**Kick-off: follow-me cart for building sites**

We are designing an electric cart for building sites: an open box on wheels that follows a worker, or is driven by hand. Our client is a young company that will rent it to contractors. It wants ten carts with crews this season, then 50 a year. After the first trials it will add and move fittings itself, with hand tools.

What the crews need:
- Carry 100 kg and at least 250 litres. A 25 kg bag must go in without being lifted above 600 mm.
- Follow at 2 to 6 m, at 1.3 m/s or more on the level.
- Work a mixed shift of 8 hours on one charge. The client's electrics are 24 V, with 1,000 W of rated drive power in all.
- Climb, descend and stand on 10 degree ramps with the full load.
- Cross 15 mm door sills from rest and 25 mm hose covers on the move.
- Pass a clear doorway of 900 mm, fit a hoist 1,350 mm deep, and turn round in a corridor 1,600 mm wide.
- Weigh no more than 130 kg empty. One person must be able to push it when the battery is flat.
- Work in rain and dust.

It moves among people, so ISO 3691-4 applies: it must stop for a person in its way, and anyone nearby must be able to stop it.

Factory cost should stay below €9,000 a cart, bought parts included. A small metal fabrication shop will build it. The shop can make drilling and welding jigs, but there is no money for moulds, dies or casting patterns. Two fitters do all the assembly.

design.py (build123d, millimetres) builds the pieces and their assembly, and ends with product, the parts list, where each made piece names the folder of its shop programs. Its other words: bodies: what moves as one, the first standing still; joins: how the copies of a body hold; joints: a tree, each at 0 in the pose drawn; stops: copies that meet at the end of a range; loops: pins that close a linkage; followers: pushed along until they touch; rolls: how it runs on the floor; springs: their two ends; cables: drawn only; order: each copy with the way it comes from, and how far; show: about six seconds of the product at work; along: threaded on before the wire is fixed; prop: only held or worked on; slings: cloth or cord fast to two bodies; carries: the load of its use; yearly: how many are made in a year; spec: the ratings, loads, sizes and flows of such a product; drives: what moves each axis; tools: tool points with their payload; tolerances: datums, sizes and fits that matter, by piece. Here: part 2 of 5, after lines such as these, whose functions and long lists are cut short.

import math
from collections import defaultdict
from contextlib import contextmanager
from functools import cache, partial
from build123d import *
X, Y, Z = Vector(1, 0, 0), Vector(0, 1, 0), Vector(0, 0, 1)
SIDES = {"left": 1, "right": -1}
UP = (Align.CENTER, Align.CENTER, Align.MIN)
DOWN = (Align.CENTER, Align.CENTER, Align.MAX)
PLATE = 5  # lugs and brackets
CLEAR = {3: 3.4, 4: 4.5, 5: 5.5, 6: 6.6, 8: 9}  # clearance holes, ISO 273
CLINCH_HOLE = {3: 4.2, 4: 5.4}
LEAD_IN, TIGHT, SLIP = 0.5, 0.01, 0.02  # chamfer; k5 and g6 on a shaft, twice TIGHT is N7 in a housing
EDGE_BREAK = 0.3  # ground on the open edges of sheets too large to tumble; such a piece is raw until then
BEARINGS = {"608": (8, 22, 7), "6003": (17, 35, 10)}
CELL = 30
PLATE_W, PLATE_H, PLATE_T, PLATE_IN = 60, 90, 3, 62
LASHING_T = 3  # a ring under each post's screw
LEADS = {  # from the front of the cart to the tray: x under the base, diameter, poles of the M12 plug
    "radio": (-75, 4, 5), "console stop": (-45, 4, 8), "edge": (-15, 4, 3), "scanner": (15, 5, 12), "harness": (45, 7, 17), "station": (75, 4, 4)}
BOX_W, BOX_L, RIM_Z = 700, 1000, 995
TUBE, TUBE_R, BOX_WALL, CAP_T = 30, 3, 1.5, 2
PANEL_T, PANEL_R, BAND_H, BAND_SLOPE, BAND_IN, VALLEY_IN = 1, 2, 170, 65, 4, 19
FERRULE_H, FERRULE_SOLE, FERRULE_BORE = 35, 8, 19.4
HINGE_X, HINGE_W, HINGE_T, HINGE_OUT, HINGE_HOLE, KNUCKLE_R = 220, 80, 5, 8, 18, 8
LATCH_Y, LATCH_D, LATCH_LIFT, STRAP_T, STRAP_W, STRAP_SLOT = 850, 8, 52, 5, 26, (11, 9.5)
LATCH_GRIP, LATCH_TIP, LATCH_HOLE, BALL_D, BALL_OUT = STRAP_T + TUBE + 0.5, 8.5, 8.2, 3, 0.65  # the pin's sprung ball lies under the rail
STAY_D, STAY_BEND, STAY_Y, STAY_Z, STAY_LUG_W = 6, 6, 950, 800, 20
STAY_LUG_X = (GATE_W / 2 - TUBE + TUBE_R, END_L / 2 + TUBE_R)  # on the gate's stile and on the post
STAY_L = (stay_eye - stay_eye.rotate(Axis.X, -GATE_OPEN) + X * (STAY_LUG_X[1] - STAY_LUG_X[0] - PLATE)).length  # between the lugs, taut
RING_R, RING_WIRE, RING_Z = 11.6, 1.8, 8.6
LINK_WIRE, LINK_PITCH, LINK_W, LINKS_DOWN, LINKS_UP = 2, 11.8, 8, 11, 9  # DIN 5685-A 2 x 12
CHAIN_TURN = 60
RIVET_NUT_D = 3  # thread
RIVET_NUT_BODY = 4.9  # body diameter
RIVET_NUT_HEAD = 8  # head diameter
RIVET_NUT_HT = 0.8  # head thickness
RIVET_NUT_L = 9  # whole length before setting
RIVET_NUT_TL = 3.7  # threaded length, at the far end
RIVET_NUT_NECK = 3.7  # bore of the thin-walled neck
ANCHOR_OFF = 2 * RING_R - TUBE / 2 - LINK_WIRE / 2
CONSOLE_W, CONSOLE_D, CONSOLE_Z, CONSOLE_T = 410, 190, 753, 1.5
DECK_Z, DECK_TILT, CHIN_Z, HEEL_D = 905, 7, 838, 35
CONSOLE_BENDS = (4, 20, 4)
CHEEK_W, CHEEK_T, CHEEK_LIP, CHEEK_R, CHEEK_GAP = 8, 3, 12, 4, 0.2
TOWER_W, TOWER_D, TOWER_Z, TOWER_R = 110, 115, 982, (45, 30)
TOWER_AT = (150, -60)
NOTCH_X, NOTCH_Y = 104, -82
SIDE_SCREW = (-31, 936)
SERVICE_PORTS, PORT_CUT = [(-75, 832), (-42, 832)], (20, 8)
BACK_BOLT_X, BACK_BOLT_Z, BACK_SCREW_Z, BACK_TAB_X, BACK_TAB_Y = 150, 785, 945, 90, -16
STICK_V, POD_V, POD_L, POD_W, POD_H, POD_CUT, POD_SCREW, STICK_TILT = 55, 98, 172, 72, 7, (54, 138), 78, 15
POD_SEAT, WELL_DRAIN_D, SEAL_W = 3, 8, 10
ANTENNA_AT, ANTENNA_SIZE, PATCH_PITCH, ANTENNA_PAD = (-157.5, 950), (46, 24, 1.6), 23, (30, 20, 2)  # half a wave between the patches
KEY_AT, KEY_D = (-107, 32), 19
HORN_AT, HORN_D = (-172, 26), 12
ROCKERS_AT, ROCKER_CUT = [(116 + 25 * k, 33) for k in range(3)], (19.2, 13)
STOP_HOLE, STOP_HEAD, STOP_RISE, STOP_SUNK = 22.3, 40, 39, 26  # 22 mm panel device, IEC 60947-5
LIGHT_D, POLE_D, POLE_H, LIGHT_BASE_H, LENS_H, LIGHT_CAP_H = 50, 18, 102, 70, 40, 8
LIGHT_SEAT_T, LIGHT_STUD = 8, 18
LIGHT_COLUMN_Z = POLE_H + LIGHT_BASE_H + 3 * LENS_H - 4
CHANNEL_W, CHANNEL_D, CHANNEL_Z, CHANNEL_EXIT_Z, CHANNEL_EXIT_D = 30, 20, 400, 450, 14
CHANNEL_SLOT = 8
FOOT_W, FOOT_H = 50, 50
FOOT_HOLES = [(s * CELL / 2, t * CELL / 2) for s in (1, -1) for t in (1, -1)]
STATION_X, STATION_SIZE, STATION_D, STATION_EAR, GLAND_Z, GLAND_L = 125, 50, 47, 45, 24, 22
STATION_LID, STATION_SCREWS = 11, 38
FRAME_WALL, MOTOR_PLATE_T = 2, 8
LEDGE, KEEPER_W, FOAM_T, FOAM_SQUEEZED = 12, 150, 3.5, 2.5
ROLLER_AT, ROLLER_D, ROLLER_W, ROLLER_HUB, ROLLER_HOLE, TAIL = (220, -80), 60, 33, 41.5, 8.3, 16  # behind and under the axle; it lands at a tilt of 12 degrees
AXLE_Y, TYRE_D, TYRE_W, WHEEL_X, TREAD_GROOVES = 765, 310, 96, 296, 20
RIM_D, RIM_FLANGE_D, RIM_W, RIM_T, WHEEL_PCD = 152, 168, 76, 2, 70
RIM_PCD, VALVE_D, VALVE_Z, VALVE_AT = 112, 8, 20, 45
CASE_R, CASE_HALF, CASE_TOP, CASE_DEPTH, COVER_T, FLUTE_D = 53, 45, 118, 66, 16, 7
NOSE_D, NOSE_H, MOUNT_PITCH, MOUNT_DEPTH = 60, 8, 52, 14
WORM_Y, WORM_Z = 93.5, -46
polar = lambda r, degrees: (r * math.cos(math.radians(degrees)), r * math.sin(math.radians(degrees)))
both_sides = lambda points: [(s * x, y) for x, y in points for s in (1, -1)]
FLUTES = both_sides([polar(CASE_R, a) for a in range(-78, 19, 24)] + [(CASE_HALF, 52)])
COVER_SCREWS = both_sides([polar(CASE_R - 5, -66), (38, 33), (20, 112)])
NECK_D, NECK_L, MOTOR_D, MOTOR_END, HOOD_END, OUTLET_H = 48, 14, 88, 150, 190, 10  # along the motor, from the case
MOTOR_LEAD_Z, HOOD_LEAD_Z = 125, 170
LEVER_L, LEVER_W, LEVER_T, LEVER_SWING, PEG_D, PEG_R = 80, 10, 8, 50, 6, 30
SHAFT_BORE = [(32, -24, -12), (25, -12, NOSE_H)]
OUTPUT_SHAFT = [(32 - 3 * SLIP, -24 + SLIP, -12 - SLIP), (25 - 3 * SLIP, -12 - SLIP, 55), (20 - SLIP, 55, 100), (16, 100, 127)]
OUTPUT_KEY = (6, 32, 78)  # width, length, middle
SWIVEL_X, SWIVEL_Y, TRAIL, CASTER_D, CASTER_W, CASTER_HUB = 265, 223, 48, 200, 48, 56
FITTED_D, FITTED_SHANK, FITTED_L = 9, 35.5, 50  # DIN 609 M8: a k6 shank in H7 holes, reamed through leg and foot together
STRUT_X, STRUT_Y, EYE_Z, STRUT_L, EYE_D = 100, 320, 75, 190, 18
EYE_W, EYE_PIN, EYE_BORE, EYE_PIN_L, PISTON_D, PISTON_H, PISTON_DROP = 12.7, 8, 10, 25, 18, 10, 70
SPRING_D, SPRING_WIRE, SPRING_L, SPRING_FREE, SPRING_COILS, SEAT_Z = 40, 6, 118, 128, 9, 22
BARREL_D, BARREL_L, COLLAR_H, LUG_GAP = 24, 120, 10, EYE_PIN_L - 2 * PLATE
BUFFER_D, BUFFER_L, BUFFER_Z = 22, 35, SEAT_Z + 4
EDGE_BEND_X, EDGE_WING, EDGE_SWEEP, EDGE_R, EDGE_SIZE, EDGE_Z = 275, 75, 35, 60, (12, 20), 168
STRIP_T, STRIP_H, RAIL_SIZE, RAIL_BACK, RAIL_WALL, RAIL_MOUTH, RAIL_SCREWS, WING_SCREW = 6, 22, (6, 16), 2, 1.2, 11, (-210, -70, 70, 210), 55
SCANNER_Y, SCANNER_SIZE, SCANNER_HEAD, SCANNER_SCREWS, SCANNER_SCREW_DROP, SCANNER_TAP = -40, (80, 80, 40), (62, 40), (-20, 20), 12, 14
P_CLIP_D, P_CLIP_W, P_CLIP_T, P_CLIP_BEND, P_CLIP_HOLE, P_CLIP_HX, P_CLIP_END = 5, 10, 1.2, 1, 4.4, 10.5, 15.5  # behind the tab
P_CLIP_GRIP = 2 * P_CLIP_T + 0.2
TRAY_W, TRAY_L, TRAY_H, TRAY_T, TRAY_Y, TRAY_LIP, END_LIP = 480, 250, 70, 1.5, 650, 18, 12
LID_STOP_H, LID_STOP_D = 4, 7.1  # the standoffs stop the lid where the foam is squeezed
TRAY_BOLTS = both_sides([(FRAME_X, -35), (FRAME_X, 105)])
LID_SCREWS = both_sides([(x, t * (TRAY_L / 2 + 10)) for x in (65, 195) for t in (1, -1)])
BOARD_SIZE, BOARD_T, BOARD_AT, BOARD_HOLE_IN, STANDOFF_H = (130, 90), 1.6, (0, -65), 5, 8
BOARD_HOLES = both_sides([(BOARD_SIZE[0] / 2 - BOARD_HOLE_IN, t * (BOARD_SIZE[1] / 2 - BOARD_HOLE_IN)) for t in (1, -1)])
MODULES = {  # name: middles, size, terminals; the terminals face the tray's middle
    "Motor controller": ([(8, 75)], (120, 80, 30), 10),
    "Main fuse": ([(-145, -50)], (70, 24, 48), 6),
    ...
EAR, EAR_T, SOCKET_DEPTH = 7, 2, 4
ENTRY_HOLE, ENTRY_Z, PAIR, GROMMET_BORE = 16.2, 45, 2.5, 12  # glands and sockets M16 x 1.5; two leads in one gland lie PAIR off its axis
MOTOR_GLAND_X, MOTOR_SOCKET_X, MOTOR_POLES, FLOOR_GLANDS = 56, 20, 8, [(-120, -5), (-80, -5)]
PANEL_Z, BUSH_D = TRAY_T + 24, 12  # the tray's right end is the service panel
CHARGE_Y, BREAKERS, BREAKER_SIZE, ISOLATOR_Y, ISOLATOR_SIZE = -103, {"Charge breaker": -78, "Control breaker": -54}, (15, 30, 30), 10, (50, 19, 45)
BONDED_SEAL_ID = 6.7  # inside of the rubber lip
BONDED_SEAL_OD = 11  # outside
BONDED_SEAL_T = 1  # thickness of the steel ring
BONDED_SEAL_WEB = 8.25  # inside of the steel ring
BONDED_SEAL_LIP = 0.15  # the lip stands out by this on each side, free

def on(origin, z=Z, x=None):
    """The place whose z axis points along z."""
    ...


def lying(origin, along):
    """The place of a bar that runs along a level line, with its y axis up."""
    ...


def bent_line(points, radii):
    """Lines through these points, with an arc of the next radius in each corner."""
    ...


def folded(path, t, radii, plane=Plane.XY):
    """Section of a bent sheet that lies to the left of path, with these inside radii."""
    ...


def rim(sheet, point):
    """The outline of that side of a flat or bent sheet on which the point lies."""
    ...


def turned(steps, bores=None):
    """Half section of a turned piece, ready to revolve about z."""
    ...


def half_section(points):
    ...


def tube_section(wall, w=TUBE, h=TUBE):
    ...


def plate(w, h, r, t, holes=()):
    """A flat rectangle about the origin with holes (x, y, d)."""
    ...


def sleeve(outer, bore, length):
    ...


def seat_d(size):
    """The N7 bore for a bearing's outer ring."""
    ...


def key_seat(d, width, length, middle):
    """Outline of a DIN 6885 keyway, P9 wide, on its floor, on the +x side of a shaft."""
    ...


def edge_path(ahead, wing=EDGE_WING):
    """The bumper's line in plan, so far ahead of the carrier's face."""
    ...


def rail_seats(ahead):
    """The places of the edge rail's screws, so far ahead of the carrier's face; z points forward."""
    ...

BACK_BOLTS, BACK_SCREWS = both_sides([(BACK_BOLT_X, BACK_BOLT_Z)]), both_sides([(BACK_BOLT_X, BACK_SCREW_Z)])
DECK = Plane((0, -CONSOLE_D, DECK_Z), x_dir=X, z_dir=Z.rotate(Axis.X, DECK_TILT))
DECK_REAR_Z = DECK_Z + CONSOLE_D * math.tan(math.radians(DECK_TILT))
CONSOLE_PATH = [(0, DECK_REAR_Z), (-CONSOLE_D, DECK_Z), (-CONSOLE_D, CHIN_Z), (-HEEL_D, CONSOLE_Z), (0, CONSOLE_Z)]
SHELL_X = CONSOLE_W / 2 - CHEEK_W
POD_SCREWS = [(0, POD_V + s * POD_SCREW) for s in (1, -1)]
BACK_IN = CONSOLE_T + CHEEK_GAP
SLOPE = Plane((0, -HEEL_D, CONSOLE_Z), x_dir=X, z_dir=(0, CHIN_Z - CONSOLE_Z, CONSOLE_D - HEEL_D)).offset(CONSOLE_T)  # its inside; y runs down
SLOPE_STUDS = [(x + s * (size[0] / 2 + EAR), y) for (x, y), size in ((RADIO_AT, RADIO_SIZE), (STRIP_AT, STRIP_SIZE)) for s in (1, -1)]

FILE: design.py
def make_console_shell(raw=False):
    with BuildPart() as shell:
        extrude(folded(CONSOLE_PATH, CONSOLE_T, CONSOLE_BENDS, Plane.YZ), amount=SHELL_X - CHEEK_GAP, both=True)
        with BuildSketch(DECK):
            with Locations((0, POD_V)):
                RectangleRounded(*POD_CUT, 8)
            with Locations(*ROCKERS_AT):
                Rectangle(*ROCKER_CUT)
            for at, d in [(KEY_AT, KEY_D + 0.2), (HORN_AT, HORN_D + 0.2), *[(p, CLINCH_HOLE[3]) for p in POD_SCREWS]]:
                with Locations(at):
                    Circle(d / 2)
            with Locations(*both_sides([(NOTCH_X + TOWER_W / 2, CONSOLE_D + NOTCH_Y + TOWER_D / 2)])):
                RectangleRounded(TOWER_W, TOWER_D, 5)
        extrude(amount=-2 * CONSOLE_T, mode=Mode.SUBTRACT)
        with BuildSketch(Plane.XY.offset(CONSOLE_Z)):
            Rectangle(CHANNEL_W + 0.6, 2 * CHANNEL_D + 0.6)
            with Locations(*both_sides([(BACK_TAB_X, BACK_TAB_Y)])):
                Circle(CLEAR[4] / 2)
        extrude(amount=CONSOLE_T, mode=Mode.SUBTRACT)
        with BuildSketch(SLOPE):
            with Locations(*SLOPE_STUDS):
                Circle(2)
        extrude(amount=-CONSOLE_T, mode=Mode.SUBTRACT)
        if not raw:
            chamfer(rim(shell.part, (0, -CONSOLE_D, (DECK_Z + CHIN_Z) / 2)), EDGE_BREAK)
    return shell.part


def make_console_seal():
    """Under the deck's rear edge; the back plate's edge squeezes it."""
    return plate(2 * NOTCH_X, SEAL_W, 1, FOAM_T)


def console_outline(inset, x):
    """The console seen from the side, so far inside its skin."""
    with BuildSketch(Plane.YZ.offset(x)) as outline:
        with BuildLine():
            skin = FilletPolyline(CONSOLE_PATH, radius=[r + CONSOLE_T for r in CONSOLE_BENDS])
            Polyline(skin @ 1, (20, CONSOLE_Z), (20, DECK_REAR_Z + 20 * math.tan(math.radians(DECK_TILT))), skin @ 0)
        make_face()
        if inset:
            offset(amount=-inset)
    return outline.sketch


def tower_outline(inset, z):
    x0, x1, y = CONSOLE_W / 2 - TOWER_W + inset, CONSOLE_W / 2 - inset, inset - TOWER_D
    with BuildSketch(Plane.XY.offset(z)) as outline:
        with BuildLine():
            FilletPolyline((x0, 20), (x0, y), (x1, y), (x1, 20), radius=[r - inset for r in TOWER_R])
            Line((x1, 20), (x0, 20))
        make_face()
    return outline.sketch


@cache
def cheek():
    """The console's left end: side wall, tower, and a lip that is bonded inside the shell."""
    side, lip_in, root = CONSOLE_W / 2, CONSOLE_T + CHEEK_GAP, DECK_Z - 10
    with BuildPart() as tower:
        extrude(tower_outline(0, root), amount=TOWER_Z - root, dir=Z)
        fillet(tower.edges().group_by(Axis.Z)[-1], CHEEK_R)
        extrude(tower_outline(CHEEK_T, root), amount=TOWER_Z - CHEEK_T - root, dir=Z, mode=Mode.SUBTRACT)
        extrude(console_outline(-CHEEK_GAP, SHELL_X), amount=SHELL_X, dir=-X, mode=Mode.SUBTRACT)
    with BuildPart() as lip:
        extrude(console_outline(lip_in, SHELL_X), amount=CHEEK_LIP, dir=-X)
        with Locations((SHELL_X, NOTCH_Y - 2, DECK_Z)):
            Box(2 * TOWER_W, TOWER_D, 60, align=(Align.CENTER, Align.MIN, Align.CENTER), mode=Mode.SUBTRACT)
    with BuildPart() as piece:
        extrude(console_outline(0, SHELL_X), amount=CHEEK_W, dir=X)
        fillet(piece.faces().sort_by(Axis.X)[-1].edges(), CHEEK_R)
        add([tower.part, lip.part])
        extrude(console_outline(lip_in + 2.5, side - CHEEK_T), amount=CHEEK_W + CHEEK_LIP, dir=-X, mode=Mode.SUBTRACT)
        with Locations((side - CHEEK_T, NOTCH_Y - 2, root)):
            Box(CHEEK_W, TOWER_D, 40, align=(Align.MAX, Align.MIN, Align.MIN), mode=Mode.SUBTRACT)
        with Locations((side - CHEEK_T, -BACK_IN, CONSOLE_Z + CONSOLE_T)):  # rebate for the back plate
            Box(CHEEK_W + CHEEK_LIP, 10, 10, align=(Align.MAX, Align.MIN, Align.MIN), mode=Mode.SUBTRACT)
        split(bisect_by=Plane.XZ, keep=Keep.TOP)
        with Locations(on((side, *SIDE_SCREW), X)):
            Cylinder(CLEAR[4] / 2, 2 * CHEEK_T, mode=Mode.SUBTRACT)
    return piece.part


def make_left_cheek():
    """The stop button stands in a well, guarded against knocks. A duct drains the well onto the deck"""
    well = STOP_HEAD / 2 + 3
    drain = on((TOWER_AT[0] - well, TOWER_AT[1], TOWER_Z - STOP_SUNK + WELL_DRAIN_D / 2 - 1), (-X).rotate(Axis.Y, -5))
    duct = TOWER_AT[0] - well - (CONSOLE_W / 2 - TOWER_W + CHEEK_T / 2)
    with BuildPart() as piece:
        add(cheek())
        with Locations(drain):
            Cylinder(WELL_DRAIN_D / 2 + 2.5, duct, align=UP)
        with Locations((*TOWER_AT, TOWER_Z - 1)):
            Cylinder(well + CHEEK_T, STOP_SUNK + CHEEK_T - 1, align=DOWN)
        with Locations((*TOWER_AT, TOWER_Z)):
            CounterBoreHole(STOP_HOLE / 2, well, STOP_SUNK, STOP_SUNK + CHEEK_T)
        with Locations(drain * Pos(0, 0, -5)):
            Cylinder(WELL_DRAIN_D / 2, duct + 10, align=UP, mode=Mode.SUBTRACT)
        with Locations(*[on((CONSOLE_W / 2, y, z), X, Y) for y, z in SERVICE_PORTS]):
            Box(*PORT_CUT, 2 * CHEEK_T, mode=Mode.SUBTRACT)
    return piece.part


def make_right_cheek():
    """The tower's top is thickened to bear a knock on the light, and its front wall has a pad for the antenna."""
    with BuildPart() as seat:
        extrude(tower_outline(CHEEK_T / 2, TOWER_Z - LIGHT_SEAT_T), amount=LIGHT_SEAT_T - CHEEK_T / 2, dir=Z)
        split(bisect_by=Plane.XZ.offset(BACK_IN + 0.3), keep=Keep.TOP)
    with BuildPart() as piece:
        add(mirror(cheek(), Plane.YZ, mode=Mode.PRIVATE))
        add(mirror(seat.part, Plane.YZ, mode=Mode.PRIVATE))
        with Locations(lying((ANTENNA_AT[0], CHEEK_T - TOWER_D, ANTENNA_AT[1]), Y)):
            Box(*ANTENNA_PAD, align=UP)
        with Locations((-TOWER_AT[0], TOWER_AT[1], TOWER_Z)):
            Hole(16.3 / 2, LIGHT_SEAT_T)
    return piece.part


def make_console_back():
    """Closes console and towers; its tabs take the shell's four screws."""
    side, low, top = CONSOLE_W / 2 - CHEEK_T, CONSOLE_Z + CONSOLE_T, TOWER_Z - CHEEK_T - 0.5
    t, inner, deck, edge = CONSOLE_T, NOTCH_X + 1, DECK_REAR_Z - CONSOLE_T - FOAM_SQUEEZED, CONSOLE_W / 2 - CHEEK_T - 0.4
    tab_w, tab_l, relief = 24, -SIDE_SCREW[0] + 10, 2
    with BuildPart() as back:
        with BuildSketch(Plane.XZ):
            half = [(edge, low + 0.4), (edge, top), (inner, top), (inner, deck)]
            Polygon(*half, *[(-x, z) for x, z in half[::-1]], align=None)
            with Locations(*both_sides([(side, SIDE_SCREW[1])])):
                Rectangle(10, tab_w + 2 * relief, mode=Mode.SUBTRACT)
            with Locations(*both_sides([(BACK_TAB_X, low)])):
                Rectangle(tab_w + 2 * relief, 10, mode=Mode.SUBTRACT)
            for points, d in ((BACK_BOLTS, CLEAR[6]), (BACK_SCREWS, CLEAR[4])):
                with Locations(*points):
                    Circle(d / 2, mode=Mode.SUBTRACT)
        extrude(amount=t)
        for s in (1, -1):
            side_tab = [(s * side, -tab_l), (s * side, 0), (s * (side - 6), 0)][::s]
            extrude(folded(side_tab, t, [t], Plane.XY.offset(SIDE_SCREW[1])), amount=tab_w / 2, both=True)
            low_tab = [(BACK_TAB_Y - 10, low), (0, low), (0, low + 6)]
            extrude(folded(low_tab, t, [t], Plane.YZ.offset(s * BACK_TAB_X)), amount=tab_w / 2, both=True)
            with Locations(on((s * side, *SIDE_SCREW), X), on((s * BACK_TAB_X, BACK_TAB_Y, low))):
                Cylinder(CLINCH_HOLE[4] / 2, 3 * t, mode=Mode.SUBTRACT)
    return back.part


HANGER_SPAN = (BACK_BOLT_Z - 20, RIM_Z - TUBE)
HANGER_MIDDLE = sum(HANGER_SPAN) / 2


def make_console_hanger():
    """Behind each tower, from the top rail to the panel's band: the thin panel alone would not bear a hand on the console."""
    return plate(TUBE, HANGER_SPAN[1] - HANGER_SPAN[0], 1, BAND_IN, [(0, BACK_BOLT_Z - HANGER_MIDDLE, CLEAR[6]), (0, BACK_SCREW_Z - HANGER_MIDDLE, 4)])


def make_cable_channel():
    """The leads are fed through with their plugs on, and then slid up the slot into the exit hole."""
    rise = CHANNEL_EXIT_Z - CHANNEL_Z
    with BuildPart() as channel:
        extrude(tube_section(BOX_WALL, CHANNEL_W, CHANNEL_D), amount=CONSOLE_Z + CONSOLE_T - CHANNEL_Z)
        with Locations(on((0, 0, rise), -X)):
            Cylinder(CHANNEL_EXIT_D / 2, CHANNEL_W, align=UP, mode=Mode.SUBTRACT)
        Box(CHANNEL_W, CHANNEL_SLOT, rise, align=(Align.MAX, Align.CENTER, Align.MIN), mode=Mode.SUBTRACT)
    return channel.part


def make_channel_foot():
    return plate(FOOT_W, FOOT_H, 2, PLATE_T, [(x, y, CLEAR[6]) for x, y in FOOT_HOLES])


# ---------------------------------------------------------------- Electronics tray

MODULE_SCREWS = [(x + s * (size[0] / 2 + EAR), y) for middles, size, _ in MODULES.values() for x, y in middles for s in (1, -1)]
STANDOFFS_AT = [(BOARD_AT[0] + x, BOARD_AT[1] + y) for x, y in BOARD_HOLES]
in_wall = lambda x, s: on((x, s * TRAY_L / 2, ENTRY_Z), Y * s, X)  # on the outside of the front (-1) or rear wall
in_panel = lambda y: on((TRAY_T - TRAY_W / 2, y, PANEL_Z), -X, Y)  # on the inside of the service panel
WALL_GLANDS = [in_wall(s * MOTOR_GLAND_X, 1) for s in SIDES.values()]
WALL_SOCKETS = [(in_wall(x, -1), poles) for x, _, poles in LEADS.values()] + [(in_wall(s * MOTOR_SOCKET_X, 1), MOTOR_POLES) for s in SIDES.values()]


def make_electronics_tray(raw=False):
    """It is the motor controller's heat sink too."""
    t, l = TRAY_T, TRAY_L / 2
    with BuildPart() as tray:
        path = [(-l - TRAY_LIP, TRAY_H - t), (-l, TRAY_H - t), (-l, 0), (l, 0), (l, TRAY_H - t), (l + TRAY_LIP, TRAY_H - t)]
        extrude(folded(path, t, [t] * 4, Plane.YZ), amount=TRAY_W / 2, both=True)
        if not raw:  # the inner edges lie in the ends' welds and under the gasket
            chamfer(rim(tray.part, (0, 0, 0)), EDGE_BREAK)
        for points, d in [(TRAY_BOLTS, CLEAR[6]), (MODULE_SCREWS, CLINCH_HOLE[4]), (STANDOFFS_AT, CLINCH_HOLE[3]), (FLOOR_GLANDS, ENTRY_HOLE),
                          (LID_SCREWS, LID_STOP_D)]:
            with Locations(*points):
                Hole(d / 2)
        with Locations(*WALL_GLANDS, *[place for place, _ in WALL_SOCKETS]):
            Cylinder(ENTRY_HOLE / 2, 3 * t, mode=Mode.SUBTRACT)
    return tray.part


def make_tray_end():
    """Seal welded into the tray; its outer face is x = 0, and its lip turns inward."""
    with BuildPart() as end:
        extrude(folded([(END_LIP, TRAY_H), (0, TRAY_H), (0, TRAY_T)], TRAY_T, [TRAY_T], Plane.XZ), amount=TRAY_L / 2 - TRAY_T, both=True)
        fillet(end.edges().filter_by(Axis.X).group_by(Axis.Z)[0], TRAY_T)
    return end.part


def make_socket_end():
    """The service panel, reached ahead of the right tyre with the load on."""
    with BuildPart() as end:
        add(make_tray_end())
        for y, d in [(CHARGE_Y, ENTRY_HOLE), *[(y, BUSH_D + 0.2) for y in (*BREAKERS.values(), ISOLATOR_Y)]]:
            with Locations(on((0, y, PANEL_Z), X)):
                Cylinder(d / 2, 3 * TRAY_T, mode=Mode.SUBTRACT)
    return end.part


def make_tray_gasket():
    with BuildPart() as gasket:
        with BuildSketch():
            RectangleRounded(TRAY_W, TRAY_L + 2 * TRAY_LIP, 3)
            RectangleRounded(TRAY_W - 2 * END_LIP, TRAY_L, 3, mode=Mode.SUBTRACT)
            with Locations(*LID_SCREWS):
                Circle(LID_STOP_D / 2 + 0.2, mode=Mode.SUBTRACT)
        extrude(amount=FOAM_T)
    return gasket.part


def make_tray_lid(raw=False):
    """Its underside is z = 0."""
    t, w = TRAY_T, TRAY_W / 2 + 3 * TRAY_T
    with BuildPart() as lid:
        extrude(folded([(w, -14), (w, t), (-w, t), (-w, -14)], t, [t] * 2, Plane.XZ), amount=TRAY_L / 2 + TRAY_LIP, both=True)
        with Locations(*LID_SCREWS):
            Hole(CLEAR[4] / 2)
        if not raw:
            chamfer(rim(lid.part, (0, 0, 0)) + rim(lid.part, Z * t), EDGE_BREAK)
    return lid.part


def make_vehicle_board():
    return plate(*BOARD_SIZE, 3, BOARD_T, [(x, y, 3.2) for x, y in BOARD_HOLES])


# ---------------------------------------------------------------- Standard parts

CAP_HEADS = {3: (5.5, 2.5), 4: (7, 3), 6: (10, 5), 8: (13, 6)}  # ISO 4762: head, key
SUNK_HEAD = {3: 6.72}  # ISO 10642
BUTTON_HEADS = {3: (5.7, 2), 4: (7.6, 2.5), 6: (10.5, 4), 8: (14, 5)}  # ISO 7380: head, key
LOCK_NUTS = {4: (7, 3.2, 5), 6: (10, 5.2, 7), 8: (13, 6.8, 9.2), 10: (16, 8.4, 11.4), 12: (18, 10.8, 14.4), 16: (24, 14.8, 19.6)}  # flats, hexagon, height
WASHERS = {6: (6.4, 12, 1.6), 8: (8.4, 16, 1.6), 10: (10.5, 20, 2), 12: (13, 24, 2.5), 16: (17, 30, 3)}
SHOULDER_SCREWS = {8: (6, 11, 13, 5.5, 4), 12: (10, 16, 18, 8, 6)}  # ISO 7379: thread, its length, head, its height, key
CLINCH_NUTS = {3: (6.3, 1.5), 4: (7.9, 2)}


def hexagon(flats, z=0):
    with BuildSketch(Plane.XY.offset(z)) as outline:
        RegularPolygon(flats / 2, 6, major_radius=False)
    return outline.sketch


def make_cap_screw(d, length):
    head, key = CAP_HEADS[d]
    with BuildPart() as screw:
        Cylinder(head / 2, d, align=UP)
        Cylinder(d / 2, length, align=DOWN)
        extrude(hexagon(key, d), amount=-0.55 * d, mode=Mode.SUBTRACT)
    return screw.part


def make_button_screw(d, length):
    (head, key), high = BUTTON_HEADS[d], 0.55 * d
    with BuildPart() as screw:
        with BuildSketch(Plane.XZ):
            with BuildLine():
                Polyline((0.38 * d, high), (0, high), (0, -length), (d / 2, -length), (d / 2, 0), (head / 2, 0), (head / 2, 0.15 * high))
                ThreePointArc((head / 2, 0.15 * high), (0.4 * head, 0.6 * high), (0.38 * d, high))
            make_face()
        revolve(axis=Axis.Z)
        extrude(hexagon(key, high), amount=-0.6 * high, mode=Mode.SUBTRACT)
    return screw.part


def make_sunk_screw(d, length):
    with BuildPart() as screw:
        Cone(d / 2, SUNK_HEAD[d] / 2, (SUNK_HEAD[d] - d) / 2, align=DOWN)
        Cylinder(d / 2, length, align=DOWN)
        extrude(hexagon(2 * d / 3), amount=-0.4 * d, mode=Mode.SUBTRACT)
    return screw.part


def make_clinch_stud():
    with BuildPart() as stud:
        Cylinder(2, 10, align=UP)
    return stud.part


def make_hex_bolt(d, length):
    with BuildPart() as bolt:
        extrude(hexagon(LOCK_NUTS[d][0]), amount=0.66 * d)
        Cylinder(d / 2, length, align=DOWN)
    return bolt.part


def make_fitted_bolt():
    with BuildPart() as bolt:
        Cylinder(FITTED_D / 2, FITTED_SHANK, align=DOWN)
        chamfer(bolt.faces().sort_by(Axis.Z)[0].edges(), LEAD_IN)
        add(make_hex_bolt(8, FITTED_L))
    return bolt.part


def make_lock_nut(d):
    flats, body, high = LOCK_NUTS[d]
    with BuildPart() as nut:
        extrude(hexagon(flats), amount=body)
        Cylinder(0.45 * flats, high, align=UP)
        Hole(d / 2)
    return nut.part


def make_panel_nut(d, flats, high):
    with BuildPart() as nut:
        extrude(hexagon(flats), amount=high)
        Hole(d / 2)
    return nut.part


def make_washer(d):
    bore, outer, t = WASHERS[d]
    return sleeve(outer, bore, t)


def make_clinch_nut(d):
    outer, high = CLINCH_NUTS[d]
    with BuildPart() as nut:
        Cylinder(outer / 2, high, align=UP)
        Cylinder(CLINCH_HOLE[d] / 2, 0.9, align=DOWN)
        Hole(d / 2)
    return nut.part


def make_rivet_nut():
    """Drawn before it is set, without the collar that folds up behind the wall"""
    with BuildPart() as nut:
        Cylinder(RIVET_NUT_HEAD / 2, RIVET_NUT_HT, align=(Align.CENTER, Align.CENTER, Align.MIN))
        Cylinder(RIVET_NUT_BODY / 2, RIVET_NUT_L - RIVET_NUT_HT, align=(Align.CENTER, Align.CENTER, Align.MAX))
        chamfer(nut.faces().sort_by(Axis.Z)[0].edges(), 0.4)
        with Locations((0, 0, (RIVET_NUT_HT - RIVET_NUT_L) / 2 - 0.3)):
            with PolarLocations(RIVET_NUT_BODY / 2, 24):  # straight knurl
                Box(0.3, 0.06 * RIVET_NUT_BODY, RIVET_NUT_L - RIVET_NUT_HT - 0.6, mode=Mode.SUBTRACT)
        Cylinder(RIVET_NUT_D / 2, 3 * RIVET_NUT_L, mode=Mode.SUBTRACT)
        with Locations((0, 0, RIVET_NUT_HT - RIVET_NUT_L + RIVET_NUT_TL)):  # the neck that folds
            Cylinder(RIVET_NUT_NECK / 2, RIVET_NUT_L, align=(Align.CENTER, Align.CENTER, Align.MIN), mode=Mode.SUBTRACT)
    return nut.part


def make_bonded_seal_ring():
    with BuildPart() as ring:
        with BuildSketch():
            Circle(BONDED_SEAL_OD / 2)
            Circle(BONDED_SEAL_WEB / 2, mode=Mode.SUBTRACT)
        extrude(amount=BONDED_SEAL_T)
    return ring.part


def make_bonded_seal_lip():
    r, w = BONDED_SEAL_ID / 2, BONDED_SEAL_WEB / 2 - 0.01
    with BuildPart() as lip:
        with BuildSketch(Plane.XZ):  # highest near the bore, sloping to the steel
            Polygon((r, 0.3 * BONDED_SEAL_T), (r + 0.25 * (w - r), -BONDED_SEAL_LIP), (r + 0.5 * (w - r), -BONDED_SEAL_LIP), (w, 0), (w, BONDED_SEAL_T), (r + 0.5 * (w - r), BONDED_SEAL_T + BONDED_SEAL_LIP), (r + 0.25 * (w - r), BONDED_SEAL_T + BONDED_SEAL_LIP), (r, 0.7 * BONDED_SEAL_T), align=None)
        revolve(axis=Axis.Z)
    return lip.part


def make_standoff():
    return sleeve(CLINCH_HOLE[3], 3, STANDOFF_H)


def make_lid_stop():
    return sleeve(LID_STOP_D, 4, LID_STOP_H)


def make_hammer_nut():
    """For slot 8; it bears on the lips at z = 0, and the slot runs along x."""
    with BuildPart() as nut:
        revolve(half_section([(3, 0), (8, 0), (8, -2.4), (6.2, -4.2), (3, -4.2)]), Axis.Z)
        Box(7.8, 16, 10, mode=Mode.INTERSECT)
        Cylinder(3.9, 1.6, align=UP)
        Hole(3)
    return nut.part

def make_bearing(size, ring):
    bore, outer, w = BEARINGS[size]
    between = bore + 0.318 * (outer - bore)
    lip, edge = outer / 2 - 0.16 * (outer - between), 0.3
    if ring == "inner":
        half = [(bore / 2, edge), (bore / 2 + edge, 0), (between / 2, 0)]
    else:  # with the seals, which stand back from the faces
        half = [(between / 2 + 0.05, edge), (lip, edge), (lip, 0), (outer / 2 - edge, 0), (outer / 2, edge)]
    with BuildPart() as piece:
        revolve(half_section(half + [(r, w - z) for r, z in half[::-1]]), Axis.Z)
    return piece.part


def make_key(width, length):
    with BuildPart() as key:
        with BuildSketch():
            SlotOverall(length, width)
        extrude(amount=width)
    return key.part


def make_flanged_bush(bore, outer, length, flange):
    """The flange, 1 thick, seats at z = 0."""
    with BuildPart() as bush:
        Cylinder(flange / 2, 1, align=UP)
        Cylinder(outer / 2 + 2 * TIGHT, length - 1, align=DOWN)
        Hole(bore / 2 + SLIP)
    return bush.part


def make_shoulder_screw(d, length):
    """The shoulder's end is z = 0."""
    thread_d, thread_l, head, high, key = SHOULDER_SCREWS[d]
    with BuildPart() as screw:
        Cylinder(thread_d / 2, thread_l, align=DOWN)
        Cylinder((d - SLIP) / 2, length, align=UP)
        with Locations((0, 0, length)):
            Cylinder(head / 2, high, align=UP)
        extrude(hexagon(key, length + high), amount=-0.6 * high, mode=Mode.SUBTRACT)
    return screw.part


def make_prop_foot():
    """A ferrule, stretched over the tube's end at z = 0. With the gate shut its rim lies against the sheet."""
    r, top = FERRULE_BORE / 2, FERRULE_H - FERRULE_SOLE
    with BuildPart() as foot:
        revolve(half_section([(0, -FERRULE_SOLE), (TUBE / 2 - 2, -FERRULE_SOLE), (TUBE / 2, 2 - FERRULE_SOLE), (TUBE / 2, 0), (r + 2.5, top), (r, top), (r, 0), (0, 0)]), Axis.Z)
    return foot.part


def make_lead_clip():
    """Its lower leg lies on z = 0, the lead runs along y, and the screw is at +x."""
    r, b = (P_CLIP_D + P_CLIP_T) / 2, P_CLIP_BEND + P_CLIP_T / 2  # to the middle of the band: the loop, the upper leg's bend
    middle, upper = r + P_CLIP_T / 2, P_CLIP_GRIP - P_CLIP_T / 2
    fall = math.degrees(math.asin((middle - upper - b) / (r + b)))
    knee = (r + b) * math.cos(math.radians(fall))
    with BuildPart() as band:
        with BuildLine(Plane.XZ) as path:
            Line((P_CLIP_END, P_CLIP_T / 2), (0, P_CLIP_T / 2))
            CenterArc((0, middle), r, -90, -270 - fall)
            CenterArc((knee, upper + b), b, 180 - fall, 90 + fall)
            Line((knee, upper), (P_CLIP_END, upper))
        with BuildSketch(Plane((P_CLIP_END, 0, P_CLIP_T / 2), x_dir=Y, z_dir=-X)):
            Rectangle(P_CLIP_W, P_CLIP_T)
        sweep(path=path.line)
        with Locations((P_CLIP_HX, 0)):
            Cylinder(P_CLIP_HOLE / 2, 10, mode=Mode.SUBTRACT)
        fillet(band.edges().filter_by(Axis.Z).group_by(Axis.X)[-1], 0.4 * P_CLIP_W)
    return band.part


def make_tube_plug():
    """The ribs that grip the tube are drawn as one plain shank"""
    inside = TUBE - 2 * FRAME_WALL
    with BuildPart() as plug:
        with BuildSketch():
            RectangleRounded(TUBE, TUBE, TUBE_R)
        extrude(amount=3)
        with BuildSketch():
            RectangleRounded(inside, inside, 2)
            Rectangle(inside - 4, inside - 4, mode=Mode.SUBTRACT)
        extrude(amount=-12)
    return plug.part


def make_gland(leads, d):
    """Body, sealing ring, insert and dome nut as one piece"""
    with BuildPart() as gland:
        Cylinder(8, 7, align=DOWN)
        Cylinder(9.1, 23, align=UP)
        fillet(gland.edges().group_by(Axis.Z)[-1], 2.5)
        for z, high in ((1, 4.5), (6.5, 8)):
            extrude(hexagon(19, z), amount=high)
        Cylinder(5.4, 14, mode=Mode.SUBTRACT)
        with GridLocations(2 * PAIR, 0, leads, 1):
            Hole(d / 2)
    return gland.part


def make_channel_grommet():
    """It is slit to go round the leads, and its tapered lip is pushed through the wall. The slit is left out"""
    bore, r = GROMMET_BORE / 2, CHANNEL_EXIT_D / 2
    with BuildPart() as grommet:
        revolve(half_section([(bore, 2), (r + 2, 2), (r + 2.5, 1.5), (r + 2.5, 0), (r, 0), (r, -BOX_WALL), (r + 0.8, -BOX_WALL), (r - 0.5, -BOX_WALL - 2.5), (bore, -BOX_WALL - 2.5)]), Axis.Z)
    return grommet.part


# ---------------------------------------------------------------- Bought units: drive


def case_outline(z):
    with BuildSketch(Plane.XY.offset(z)) as outline:
        Circle(CASE_R)
        Rectangle(2 * CASE_HALF, CASE_TOP, align=(Align.CENTER, Align.MIN))
        fillet(outline.vertices().filter_by(lambda v: 1 < v.Y < CASE_R), 20)
        fillet(outline.vertices().group_by(Axis.Y)[-1], 3)
        with Locations(*FLUTES):
            Circle(FLUTE_D / 2, mode=Mode.SUBTRACT)
    return outline.sketch


def make_gear_case():
    """The gear motor's ribbed case with its cover, cover screws and the two bosses of the worm's bore."""
    with BuildPart() as case:
        extrude(case_outline(0), amount=-CASE_DEPTH)
        extrude(case_outline(-CASE_DEPTH - 0.6), amount=0.6 - COVER_T)
        with Locations((0, CASE_TOP / 2, -CASE_DEPTH)):  # the joint, set back in a seam
            Box(2 * CASE_HALF - 10, CASE_TOP - 2, 1, align=DOWN)
        with Locations((0, 0, -CASE_DEPTH)):
            Cylinder(CASE_R - 5, 1, align=DOWN)
        Cylinder(NOSE_D / 2, NOSE_H, align=UP)
        chamfer(case.edges().group_by(Axis.Z)[-1], LEAD_IN)
        with Locations(on((0, WORM_Y, WORM_Z), X)):
            Cylinder(NECK_D / 2, 2 * (CASE_HALF + 4))
        with Locations(*[(x, y, -CASE_DEPTH - COVER_T) for x, y in COVER_SCREWS]):
            Cylinder(3.5, 4, align=DOWN)
        for d, z0, z1 in SHAFT_BORE:
            with Locations((0, 0, z0)):
                Cylinder(d / 2, z1 - z0, align=UP, mode=Mode.SUBTRACT)
        with GridLocations(MOUNT_PITCH, MOUNT_PITCH, 2, 2):
            Cylinder(3, MOUNT_DEPTH, align=DOWN, mode=Mode.SUBTRACT)
    return case.part


def make_output_shaft():
    with BuildPart() as shaft:
        revolve(turned(OUTPUT_SHAFT), Axis.Z)
        extrude(key_seat(20, *OUTPUT_KEY), amount=5, mode=Mode.SUBTRACT)
    return shaft.part


def make_motor_case():
    """z runs rearward from the gear case, and the leads leave toward +x through a sealed outlet."""
    with BuildPart() as case:
        revolve(turned([(NECK_D, 4, NECK_L), (MOTOR_D, NECK_L, MOTOR_END, 2)]), Axis.Z)
        with Locations(on((MOTOR_D / 2 - 2, 0, MOTOR_LEAD_Z), X)):
            Cylinder(8, OUTLET_H + 2, align=UP)
    return case.part


LEVER_SPINDLE = [(16, -9, -5), (10, -5, 0)]


def make_brake_hood():
    """In the motor's frame. It is sealed over brake, encoder and release switch, whose one lead is potted into its outlet."""
    peg = LEVER_SWING / 2 + math.degrees(math.asin((LEVER_W + PEG_D) / 2 / PEG_R))
    with BuildPart() as hood:
        with Locations((0, 0, MOTOR_END)):
            Cylinder(MOTOR_D / 2 - 2, HOOD_END - MOTOR_END, align=UP)
        fillet(hood.edges().group_by(Axis.Z)[-1], 4)
        with Locations(on((MOTOR_D / 2 - 4, 0, HOOD_LEAD_Z), X)):
            Cylinder(6, OUTLET_H + 4, align=UP)
        with Locations(*[(*polar(PEG_R, s * peg), HOOD_END) for s in (1, -1)]):
            Cylinder(PEG_D / 2, LEVER_T, align=UP)
        for d, z0, z1 in LEVER_SPINDLE:
            with Locations((0, 0, HOOD_END + z0 - 2 * SLIP)):
                Cylinder(d / 2 + 2 * SLIP, z1 - z0 + 4 * SLIP, align=UP, mode=Mode.SUBTRACT)
    return hood.part


def make_release_lever():
    """Pushed down, it lifts the brake on a ball ramp, so that the cart can be pushed. The hood's end is z = 0."""
    with BuildPart() as lever:
        revolve(turned([LEVER_SPINDLE[0], (*LEVER_SPINDLE[1][:2], 1), (20, 1, LEVER_T + 1)]), Axis.Z)
        with BuildSketch(Plane.XY.offset(1)):
            Rectangle(LEVER_L - 10, LEVER_W, align=(Align.MIN, Align.CENTER))
            with Locations((LEVER_L - 15, 0)):
                SlotOverall(30, 16)
        extrude(amount=LEVER_T)
    return lever.part


def make_tip_roller():
    with BuildPart() as roller:
        Cylinder(ROLLER_D / 2, ROLLER_W)
        fillet(roller.edges().filter_by(GeomType.CIRCLE), 4)
        Cylinder(12, ROLLER_HUB)
        Hole(6.1)
    return roller.part


def make_tyre():
    """Its beads are stretched onto the rim."""
    r, w, bead, bore = TYRE_D / 2, TYRE_W / 2, RIM_W / 2 - RIM_T, RIM_D / 2 - 2
    with BuildPart() as tyre:
        with BuildSketch(Plane.XZ):
            with BuildLine():
                Polyline((bore, 0), (bore, bead), (RIM_FLANGE_D / 2 + 0.5, bead), (RIM_FLANGE_D / 2 + 3, bead + 5))
                ThreePointArc((RIM_FLANGE_D / 2 + 3, bead + 5), (r - 40, w), (r - 17, w - 2))
                ThreePointArc((r - 17, w - 2), (r - 8, w - 6), (r - 3, w - 16))
                TangentArc((r, 0), (r - 3, w - 16), tangent=(0, 1))
                mirror(about=Plane.XZ)
            make_face()
            with Locations((r - 42, 0)):
                RectangleRounded(58, TYRE_W - 22, 26, mode=Mode.SUBTRACT)  # air
        revolve(axis=Axis.Z)
        for s in (1, -1):
            with BuildSketch(Plane.XZ, mode=Mode.PRIVATE) as groove:
                Polygon((r - 6, s * 5), (r + 2, s * 5), (r + 2, s * (w + 2)), (r - 26, s * (w + 2)), (r - 16, s * (w - 7)), (r - 9, s * (w - 16)), align=None)
            cutter = extrude(groove.sketch, amount=3.5, both=True, mode=Mode.PRIVATE)
            with PolarLocations(0, TREAD_GROOVES, s * 90 / TREAD_GROOVES):
                add(cutter, mode=Mode.SUBTRACT)
    return tyre.part


def make_rim_half():
    """One dish of a two-part rim; the halves meet at z = 0."""
    r, w = RIM_D / 2, RIM_W / 2 - RIM_T
    with BuildPart() as half:
        revolve(folded([(18, 0), (r, 0), (r, w), (RIM_FLANGE_D / 2, w)], RIM_T, [8, 0.2], Plane.XZ), Axis.Z)
        with PolarLocations(WHEEL_PCD / 2, 4, 45):
            Hole(CLEAR[8] / 2)
        with PolarLocations(RIM_PCD / 2, 4):
            Hole(CLEAR[6] / 2)
        with Locations(VALVE_PLACE):
            Cylinder(VALVE_D / 2, 3 * RIM_T, mode=Mode.SUBTRACT)
    return half.part


VALVE_PLACE = Rot(0, 0, VALVE_AT) * on((RIM_D / 2 - RIM_T, 0, VALVE_Z), -X, Z)


def make_tyre_valve():
    """Part of the inner tube, drawn as a piece of its own"""
    with BuildPart() as valve:
        with BuildLine() as stem:
            add(bent_line([Z * -0.8, Z * 14, Vector(22, 0, 14)], [7]))
        with BuildSketch(Plane.XY.offset(-0.8)):
            Circle(VALVE_D / 2 + 2 * TIGHT)
        sweep(path=stem.line)
    return valve.part


# ---------------------------------------------------------------- Bought units: casters

CASTER_RIM_R = 76


def make_caster_centre():
    w = CASTER_HUB / 2
    with BuildPart() as centre:
        revolve(half_section([(CASTER_RIM_R, -19), (CASTER_RIM_R, 19), (CASTER_RIM_R - 4, 19), (CASTER_RIM_R - 10, 5), (CASTER_RIM_R - 10, -5), (CASTER_RIM_R - 4, -19)]), Axis.Z)
        Cylinder(17, CASTER_HUB)
        Cylinder(CASTER_RIM_R - 5, 3)
        with BuildSketch(Plane.XZ, mode=Mode.PRIVATE) as rib:
            Polygon((15, -w + 5), (CASTER_RIM_R - 3, -13), (CASTER_RIM_R - 3, 13), (15, w - 5), align=None)
        spoke = extrude(rib.sketch, amount=2.5, both=True, mode=Mode.PRIVATE)
        with PolarLocations(0, 6, 20):
            add(spoke)
        Hole(9.5)
        with Locations((0, 0, w), (0, 0, -w)):
            Cylinder(seat_d("608") / 2, 2 * BEARINGS["608"][2], mode=Mode.SUBTRACT)
    return centre.part


def make_caster_tyre():
    r, w = CASTER_D / 2, CASTER_W / 2
    with BuildPart() as tyre:
        with BuildSketch(Plane.XZ):
            with BuildLine():
                Line((CASTER_RIM_R, 0), (CASTER_RIM_R, w - 4))
                ThreePointArc((CASTER_RIM_R, w - 4), (r - 14, w), (r - 4, w - 9))
                TangentArc((r, 0), (r - 4, w - 9), tangent=(0, 1))
                mirror(about=Plane.XZ)
            make_face()
        revolve(axis=Axis.Z)
    return tyre.part


def make_damper_body():
    """About its eye, whose pin runs along x. The piston meets the rod's guide at full length, which ends the arm's droop."""
    with BuildPart() as body:
        Cylinder(EYE_D / 2, EYE_W, rotation=(0, 90, 0))
        Box(EYE_W, 12, 20, align=DOWN)
        with Locations((0, 0, -20)):
            Cylinder(BARREL_D / 2, BARREL_L - 20, align=DOWN)
        with Locations((0, 0, -BARREL_L)):
            Cylinder(5.03, BARREL_L - PISTON_DROP, align=UP, mode=Mode.SUBTRACT)
        with Locations((0, 0, -PISTON_DROP)):
            Cylinder(PISTON_D / 2 + 0.03, PISTON_DROP - 25, align=UP, mode=Mode.SUBTRACT)
        Cylinder(EYE_BORE / 2, EYE_W, rotation=(0, 90, 0), mode=Mode.SUBTRACT)
    return body.part


def make_damper_rod():
    with BuildPart() as rod:
        Cylinder(EYE_D / 2, EYE_W, rotation=(0, 90, 0))
        Box(EYE_W, 12, SEAT_Z, align=UP)
        with Locations((0, 0, SEAT_Z)):
            Cylinder(SPRING_D / 2 + 1, 5, align=DOWN)
            Cylinder(SPRING_D / 2 - SPRING_WIRE - 0.5, 4, align=UP)
            Cylinder(5, STRUT_L - SEAT_Z - PISTON_DROP, align=UP)
        with Locations((0, 0, STRUT_L - PISTON_DROP)):
            Cylinder(PISTON_D / 2, PISTON_H, align=UP)
        Cylinder(EYE_BORE / 2, EYE_W, rotation=(0, 90, 0), mode=Mode.SUBTRACT)
    return rod.part


def make_bump_stop():
    """The barrel meets it just past the loaded ride height, so that it halts the arm short of the chassis' cross tube."""
    return sleeve(BUFFER_D, 10, BUFFER_L)


def make_spring_collar():
    with BuildPart() as collar:
        Cylinder(SPRING_D / 2 + 1, COLLAR_H, align=UP)
        Cylinder(SPRING_D / 2 - SPRING_WIRE - 0.5, 4, align=DOWN)
        with PolarLocations(SPRING_D / 2 + 1, 6):
            with Locations((0, 0, 4)):
                Box(5, 5, 6, align=UP, mode=Mode.SUBTRACT)
        Hole(BARREL_D / 2)
    return collar.part


# ---------------------------------------------------------------- Bought units: box and bumper


def hinge_leaf(s):
    """About the pin, which runs along x; the leaf runs up (s = 1) or down."""
    with BuildPart() as leaf:
        with BuildSketch(Plane.XZ.offset(HINGE_OUT)):
            with Locations((0, s * (HINGE_HOLE + 1.5))):
                RectangleRounded(HINGE_W, 22, 3)
            with Locations(*both_sides([(CELL / 2, s * HINGE_HOLE)])):
                Circle(CLEAR[6] / 2, mode=Mode.SUBTRACT)
        extrude(amount=-HINGE_T)
        for x, w in [(0, 39.8)] if s > 0 else [(30, 20), (-30, 20)]:
            with Locations((x, 0, 0)):
                Cylinder(KNUCKLE_R, w, rotation=(0, 90, 0))
            with Locations((x, HINGE_T / 2 - HINGE_OUT, s * 5)):
                Box(w, HINGE_T, 8)
    return leaf.part


def make_hinge_fixed_leaf():
    with BuildPart() as leaf:
        add(hinge_leaf(-1))
        Cylinder(4, HINGE_W - 10, rotation=(0, 90, 0))
    return leaf.part


def make_hinge_moving_leaf():
    with BuildPart() as leaf:
        add(hinge_leaf(1))
        Cylinder(4.02, HINGE_W, rotation=(0, 90, 0), mode=Mode.SUBTRACT)
    return leaf.part


def make_gate_stay():
    """A cord knotted behind the lug of the gate and that of the post; with the gate shut it hangs in a loop inside the box.

    The knots are drawn as collars
    """
    r, (gate, post), knot = STAY_BEND, STAY_LUG_X, STAY_D
    first, last, middle = gate - knot, post + PLATE + knot, (gate + PLATE + post) / 2
    level = post - gate - PLATE - 4 * r
    drop = (STAY_L - level - 2 * math.pi * r) / 2 + r
    with BuildPart() as stay:
        with BuildLine(Plane.XZ) as cord:
            down = FilletPolyline((first, 0), (middle - r, 0), (middle - r, -drop), radius=r)
            up = FilletPolyline((middle + r, -drop), (middle + r, 0), (last, 0), radius=r)
            ThreePointArc(down @ 1, (middle, -drop - r), up @ 0)
        with BuildSketch(Plane.YZ.offset(first)):
            Circle(STAY_D / 2)
        sweep(path=cord.wire())
        with Locations(on((gate, 0, 0), -X), on((post + PLATE, 0, 0), X)):
            Cylinder(knot, 1.5 * knot, align=UP)
    return stay.part


BALL_PLACE = on((0, (LATCH_D - BALL_D) / 2 + BALL_OUT, -LATCH_GRIP - BALL_D / 2), Y)


def make_latch_pin():
    """Its shoulder seats at z = 0."""
    with BuildPart() as pin:
        revolve(turned([(LATCH_D, -LATCH_GRIP - LATCH_TIP, 0, 1.2), (14, 0, 2.5)]), Axis.Z)
        Box(8, 3, RING_Z + 4, align=UP)
        with Locations(on((0, 0, RING_Z), Y)):
            Hole(1.4)
        with Locations(BALL_PLACE):
            Cylinder(BALL_D / 2 + SLIP, 2 * (BALL_D / 2 + BALL_OUT) + SLIP, mode=Mode.SUBTRACT)
    return pin.part


def make_latch_ball():
    """A pull of 25 N on the pin presses it in. Its spring and the staked rim that keeps it are left out"""
    with BuildPart() as ball:
        Sphere(BALL_D / 2)
    return ball.part


def make_lashing_ring():
    """Screwed down at the origin; the ring lies folded toward +x, and is drawn as one with its strap"""
    wire, loop, eye = 5, 42, 22
    with BuildPart() as ring:
        with BuildSketch(Plane.XY.offset(LASHING_T + 1), mode=Mode.PRIVATE) as bow:
            with Locations((eye + loop / 2, 0)):
                RectangleRounded(loop, loop, 8)
        with BuildSketch(Plane.XZ):
            with Locations((eye + loop, LASHING_T + 1)):
                Circle(wire / 2)
        sweep(path=bow.sketch.wire())
        add(Pos(7, 0) * plate(32, 24, 3, LASHING_T, [(-7, 0, CLEAR[8])]))
        with Locations(on((eye, 0, 5), Y)):
            Cylinder(5, 22)
    return ring.part


def make_latch_ring():
    with BuildPart() as ring:
        with Locations((RING_R, 0, RING_Z)):
            Torus(RING_R, RING_WIRE / 2)
    return ring.part


def make_latch_chain():
    """Hangs from the origin in a loop toward +y, and climbs back to its screw."""
    r = (LINK_W - LINK_WIRE) / 2
    with BuildPart() as link:
        with BuildSketch(Plane.XZ, mode=Mode.PRIVATE) as eye:
            SlotOverall(12 + LINK_WIRE, 2 * r, rotation=90)
        with BuildSketch():
            with Locations((r, 0)):
                Circle(LINK_WIRE / 2)
        sweep(path=eye.sketch.wire())
    links, end = [], Vector()
    for k, heading in enumerate([0] * LINKS_DOWN + [CHAIN_TURN, 180 - CHAIN_TURN] + [180] * LINKS_UP):
        step = (-Z * LINK_PITCH).rotate(Axis.X, heading)
        links.append(Pos(end + step / 2) * Rot(heading, 0, 90 * (k % 2)) * link.part.solid())
        end += step
    return Part(links)


def make_anchor_spacer():
    return sleeve(5, 3.2, ANCHOR_OFF - RIVET_NUT_HT)


def along_edge(section):
    """Sweeps a section whose x axis points forward from the strip's face."""
    with BuildPart() as bar:
        with BuildLine() as path:
            add(bent_line([Vector(p) for p in edge_path(STRIP_T)], [EDGE_R + STRIP_T] * 2))
        way = path.line % 0
        sweep(Plane(path.line @ 0, x_dir=way.cross(Z), z_dir=-way) * section, path=path.wire())
    return bar.part


def make_edge_rail():
    """The C rail that is sold with the edge, bent to the strip."""
    depth, high = RAIL_SIZE
    with BuildSketch() as section:
        Rectangle(depth, high, align=(Align.MIN, Align.CENTER))
        with Locations((RAIL_BACK, 0)):
            Rectangle(depth - RAIL_BACK - RAIL_WALL, high - 2 * RAIL_WALL, align=(Align.MIN, Align.CENTER), mode=Mode.SUBTRACT)
            Rectangle(depth, RAIL_MOUTH, align=(Align.MIN, Align.CENTER), mode=Mode.SUBTRACT)
    with BuildPart() as rail:
        add(along_edge(section.sketch))
        with Locations(*rail_seats(STRIP_T + RAIL_BACK)):
            CounterSinkHole(CLEAR[3] / 2, SUNK_HEAD[3] / 2, RAIL_BACK, counter_sink_angle=90)
    return rail.part


def make_safety_edge():
    """Its barbed foot snaps in behind the rail's lips."""
    (depth, high), face, lip = EDGE_SIZE, RAIL_SIZE[0], RAIL_SIZE[0] - RAIL_WALL
    with BuildSketch() as section:
        with Locations((face, 0)):
            Rectangle(depth, high, align=(Align.MIN, Align.CENTER))
        fillet(section.vertices().group_by(Axis.X)[-1], 7)
        half = [(face, RAIL_MOUTH / 2 - 0.1), (lip, RAIL_MOUTH / 2 - 0.1), (lip, RAIL_MOUTH / 2 + 0.7), (RAIL_BACK + 0.4, RAIL_MOUTH / 2 - 1)]
        Polygon(*half, *[(x, -y) for x, y in half[::-1]], align=None)
    return along_edge(section.sketch)


SCANNER_SEATS = [on((-SCANNER_SIZE[0] / 2, y, -SCANNER_SCREW_DROP), -X) for y in SCANNER_SCREWS]


def make_scanner():
    """Hangs from z = 0, its head downward, and is screwed on by its side; it looks forward under the bumper's edge."""
    with BuildPart() as scanner:
        with BuildSketch():
            RectangleRounded(*SCANNER_SIZE[:2], 8)
        extrude(amount=-SCANNER_SIZE[2])
        with Locations((0, 0, -SCANNER_SIZE[2])):
            Cone(SCANNER_HEAD[0] / 2 - 6, SCANNER_HEAD[0] / 2, SCANNER_HEAD[1], align=DOWN)
        fillet(scanner.edges().group_by(Axis.Z)[0], 3)
        with Locations(*SCANNER_SEATS):
            Cylinder(3, SCANNER_TAP, align=DOWN, mode=Mode.SUBTRACT)
    return scanner.part


# ---------------------------------------------------------------- Bought units: controls and electrics


def make_stop_body():
    """The collar seats at z = 0; the contact blocks lie below."""
    with BuildPart() as body:
        Cylinder(29.5 / 2, 11, align=UP)
        Cylinder(11, 13, align=DOWN)
        with Locations((0, 0, 11)):
            Hole(9.15, 6)
    return body.part


def make_stop_contacts():
    with BuildPart() as contacts:
        with Locations((0, 0, -13)):
            Box(29.5, 29.5, 6, align=DOWN)
            with GridLocations(10, 0, 2, 1):
                Box(9.7, 38, 34, align=DOWN)
    return contacts.part


def make_stop_nut():
    return sleeve(29, 22, 6)


def mushroom(top, stem):
    with BuildPart() as head:
        with Locations((0, 0, top)):
            Cylinder(STOP_HEAD / 2, 17, align=DOWN)
            fillet(head.edges().group_by(Axis.Z)[-1], 8)
            Cylinder(9, stem, align=DOWN)
    return head.part


def make_stop_head():
    return mushroom(STOP_RISE, STOP_RISE - 10)


def make_station_box():
    """Its flange bolts on at z = 0, and the gland points along +x."""
    with BuildPart() as box:
        with BuildSketch():
            RectangleRounded(2 * STATION_EAR + 22, STATION_SIZE, 4)
            with GridLocations(2 * STATION_EAR, CELL, 2, 2):
                Circle(CLEAR[6] / 2, mode=Mode.SUBTRACT)
        extrude(amount=PLATE_T)
        with BuildSketch():
            RectangleRounded(STATION_SIZE, STATION_SIZE, 4)
        extrude(amount=STATION_D)
        fillet(box.faces().sort_by(Axis.Z)[-1].edges(), 2)
        with Locations(on((STATION_SIZE / 2, 0, GLAND_Z), X)):
            Cylinder(9, 6, align=UP)
            Cylinder(7.5, GLAND_L, align=UP)
        with BuildSketch(Plane.XY.offset(STATION_D - STATION_LID)):  # the lid's seam
            Rectangle(STATION_SIZE + 2, STATION_SIZE + 2)
            RectangleRounded(STATION_SIZE - 1.2, STATION_SIZE - 1.2, 3.4, mode=Mode.SUBTRACT)
        extrude(amount=0.6, mode=Mode.SUBTRACT)
        with BuildSketch(Plane.XY.offset(STATION_D)):  # the recesses round the heads of its screws
            with GridLocations(STATION_SCREWS, STATION_SCREWS, 2, 2):
                Circle(3.2)
                Circle(2.5, mode=Mode.SUBTRACT)
        extrude(amount=-2, mode=Mode.SUBTRACT)
        with Locations((0, 0, STATION_D)):
            Hole(9.1, 12)
    return box.part


def make_station_collar():
    return sleeve(42, 18.2, 6)


def make_station_head():
    return mushroom(STATION_D + 28, 33)


def make_light_base():
    """Pole, base and the LED column that the lenses are stacked round; the collar seats at z = 0."""
    r, top = LIGHT_D / 2, POLE_H + LIGHT_BASE_H
    with BuildPart() as base:
        revolve(half_section([(4.5, -LIGHT_STUD), (8, -LIGHT_STUD), (8, 0), (12, 0), (12, 2), (POLE_D / 2, 3), (POLE_D / 2, POLE_H), (15, POLE_H), (16, POLE_H + 10), (r - 2, POLE_H + 15),
                              (r - 1, POLE_H + 20), (r - 1, top), (0, top), (0, top - 3), (r - 4, top - 3), (r - 4, POLE_H + 20), (4.5, POLE_H + 15)]), Axis.Z)
        with Locations((0, 0, top)):
            Cylinder(r - 4.1, 3, align=UP)
            Box(12, 12, 3 * LENS_H - 4, align=UP)
        with Locations((0, 0, LIGHT_COLUMN_Z)):
            Hole(1.5, 10)
    return base.part


def make_lens():
    with BuildPart() as lens:
        Cylinder(LIGHT_D / 2, LENS_H, align=UP)
        chamfer(lens.edges().filter_by(GeomType.CIRCLE), 0.6)
        Hole(LIGHT_D / 2 - 4)
        with Locations((0, 0, LENS_H)):  # the spigot for the next tier
            Cylinder(LIGHT_D / 2 - 4.1, 3, align=UP)
            Cylinder(LIGHT_D / 2 - 3, 2, align=DOWN)
            Hole(LIGHT_D / 2 - 6)
    return lens.part


def make_light_cap():
    with BuildPart() as cap:
        Cylinder(LIGHT_D / 2, LIGHT_CAP_H, align=UP)
        fillet(cap.edges().group_by(Axis.Z)[-1], 2)
        Cylinder(LIGHT_D / 2 - 4, 3.2, align=UP, mode=Mode.SUBTRACT)
        with Locations((0, 0, LIGHT_CAP_H)):
            Cylinder(6, LIGHT_CAP_H + 3.9, align=DOWN)
            CounterBoreHole(CLEAR[3] / 2, 3.2, LIGHT_CAP_H)
    return cap.part


STICK_Y, STICK_Z = STICK_V - POD_V, 16


def make_joystick_pod():
    """Bezel, keypad and boot; the bezel seats at z = 0."""
    with BuildPart() as pod:
        with BuildSketch():
            with BuildLine():
                nose, tail = POD_W / 2, POD_W / 2 - 6
                FilletPolyline((-nose, -POD_L / 2), (nose, -POD_L / 2), (tail, POD_L / 2), (-tail, POD_L / 2), radius=26, close=True)
            make_face()
        extrude(amount=POD_H)
        fillet(pod.edges().group_by(Axis.Z)[-1], 4)
        with BuildSketch():
            RectangleRounded(POD_CUT[0] - 1, POD_CUT[1] - 1, 8)
        extrude(amount=-32)
        with BuildSketch(Plane.XY.offset(POD_H)):
            with Locations((0, 34)):
                RectangleRounded(46, 70, 10)
        extrude(amount=3)
        with BuildSketch(Plane.XY.offset(POD_H + 3)):
            with Locations((0, 24)):
                with GridLocations(22, 20, 2, 2):
                    Circle(7)
            with Locations((0, 55)):
                SlotOverall(32, 8)
        extrude(amount=1.2)
        with Locations((0, STICK_Y)):
            add(revolve(half_section([(0, POD_H), (26, POD_H), (26, 10), (20, 13), (25, 16), (25, 18), (16, 20), (0, 20)]), Axis.Z, mode=Mode.PRIVATE))
        with Locations((0, STICK_Y, STICK_Z)):
            Sphere(9.05, mode=Mode.SUBTRACT)
        with Locations(*[(x, y - POD_V, POD_H) for x, y in POD_SCREWS]):
            CounterBoreHole(CLEAR[3] / 2, 3.3, POD_H - POD_SEAT)
    return pod.part


def make_joystick_knob():
    """About its ball."""
    with BuildPart() as knob:
        with BuildSketch(Plane.XZ):
            with BuildLine():
                Polyline((0, 46), (0, 0), (4, 0), (4, 13), (24, 11), (24, 14), (11, 21), (10, 26), (11, 36), (10, 41))
                ThreePointArc((10, 41), (6.5, 45), (0, 46))
            make_face()
        revolve(axis=Axis.Z)
        Sphere(9)
    return knob.part


def make_key_switch():
    with BuildPart() as switch:
        revolve(half_section([(0, -28), (KEY_D / 2, -28), (KEY_D / 2, 0), (13, 0), (13, 3), (10, 6), (0, 6)]), Axis.Z)
    return switch.part


def make_switch_key():
    with BuildPart() as key:
        Box(7, 2, 8, align=UP)
        with BuildSketch(Plane.XZ):
            with Locations((0, 14)):
                RectangleRounded(25, 15, 4)
        extrude(amount=3, both=True)
    return key.part


def make_horn_button():
    with BuildPart() as button:
        revolve(half_section([(0, -16), (HORN_D / 2, -16), (HORN_D / 2, 0), (9, 0), (9, 5), (6, 8), (0, 8)]), Axis.Z)
    return button.part


def make_rocker_switch():
    end = ROCKER_CUT[0] / 2 - 0.15
    with BuildPart() as switch:
        Box(21, 15, 2, align=UP)
        Box(2 * end, ROCKER_CUT[1] - 0.3, 12.5, align=DOWN)
        with BuildSketch(Plane.XZ):  # snap wedges
            Polygon((end, -CONSOLE_T), (end, -8), (end + 0.6, -CONSOLE_T - 0.1), align=None)
            mirror(about=Plane.YZ)
        extrude(amount=3, both=True)
        with BuildSketch(Plane.XZ):
            Polygon((-8, 2), (8, 2), (8, 4), (0, 5), (-7, 8), align=None)
        extrude(amount=5.5, both=True)
        with Locations((0, 0, -12.5), (7, 0, -12.5)):
            Box(0.8, 4.8, 7.5, align=DOWN)
    return switch.part


def make_service_port():
    with BuildPart() as port:
        with BuildSketch():
            RectangleRounded(PORT_CUT[0] + 4, PORT_CUT[1] + 2, 2)
        extrude(amount=1.5)
        Box(PORT_CUT[0] - 0.3, PORT_CUT[1] - 0.3, 16, align=DOWN)
        Box(12.5, 5, 18, mode=Mode.SUBTRACT)  # USB type A
    return port.part
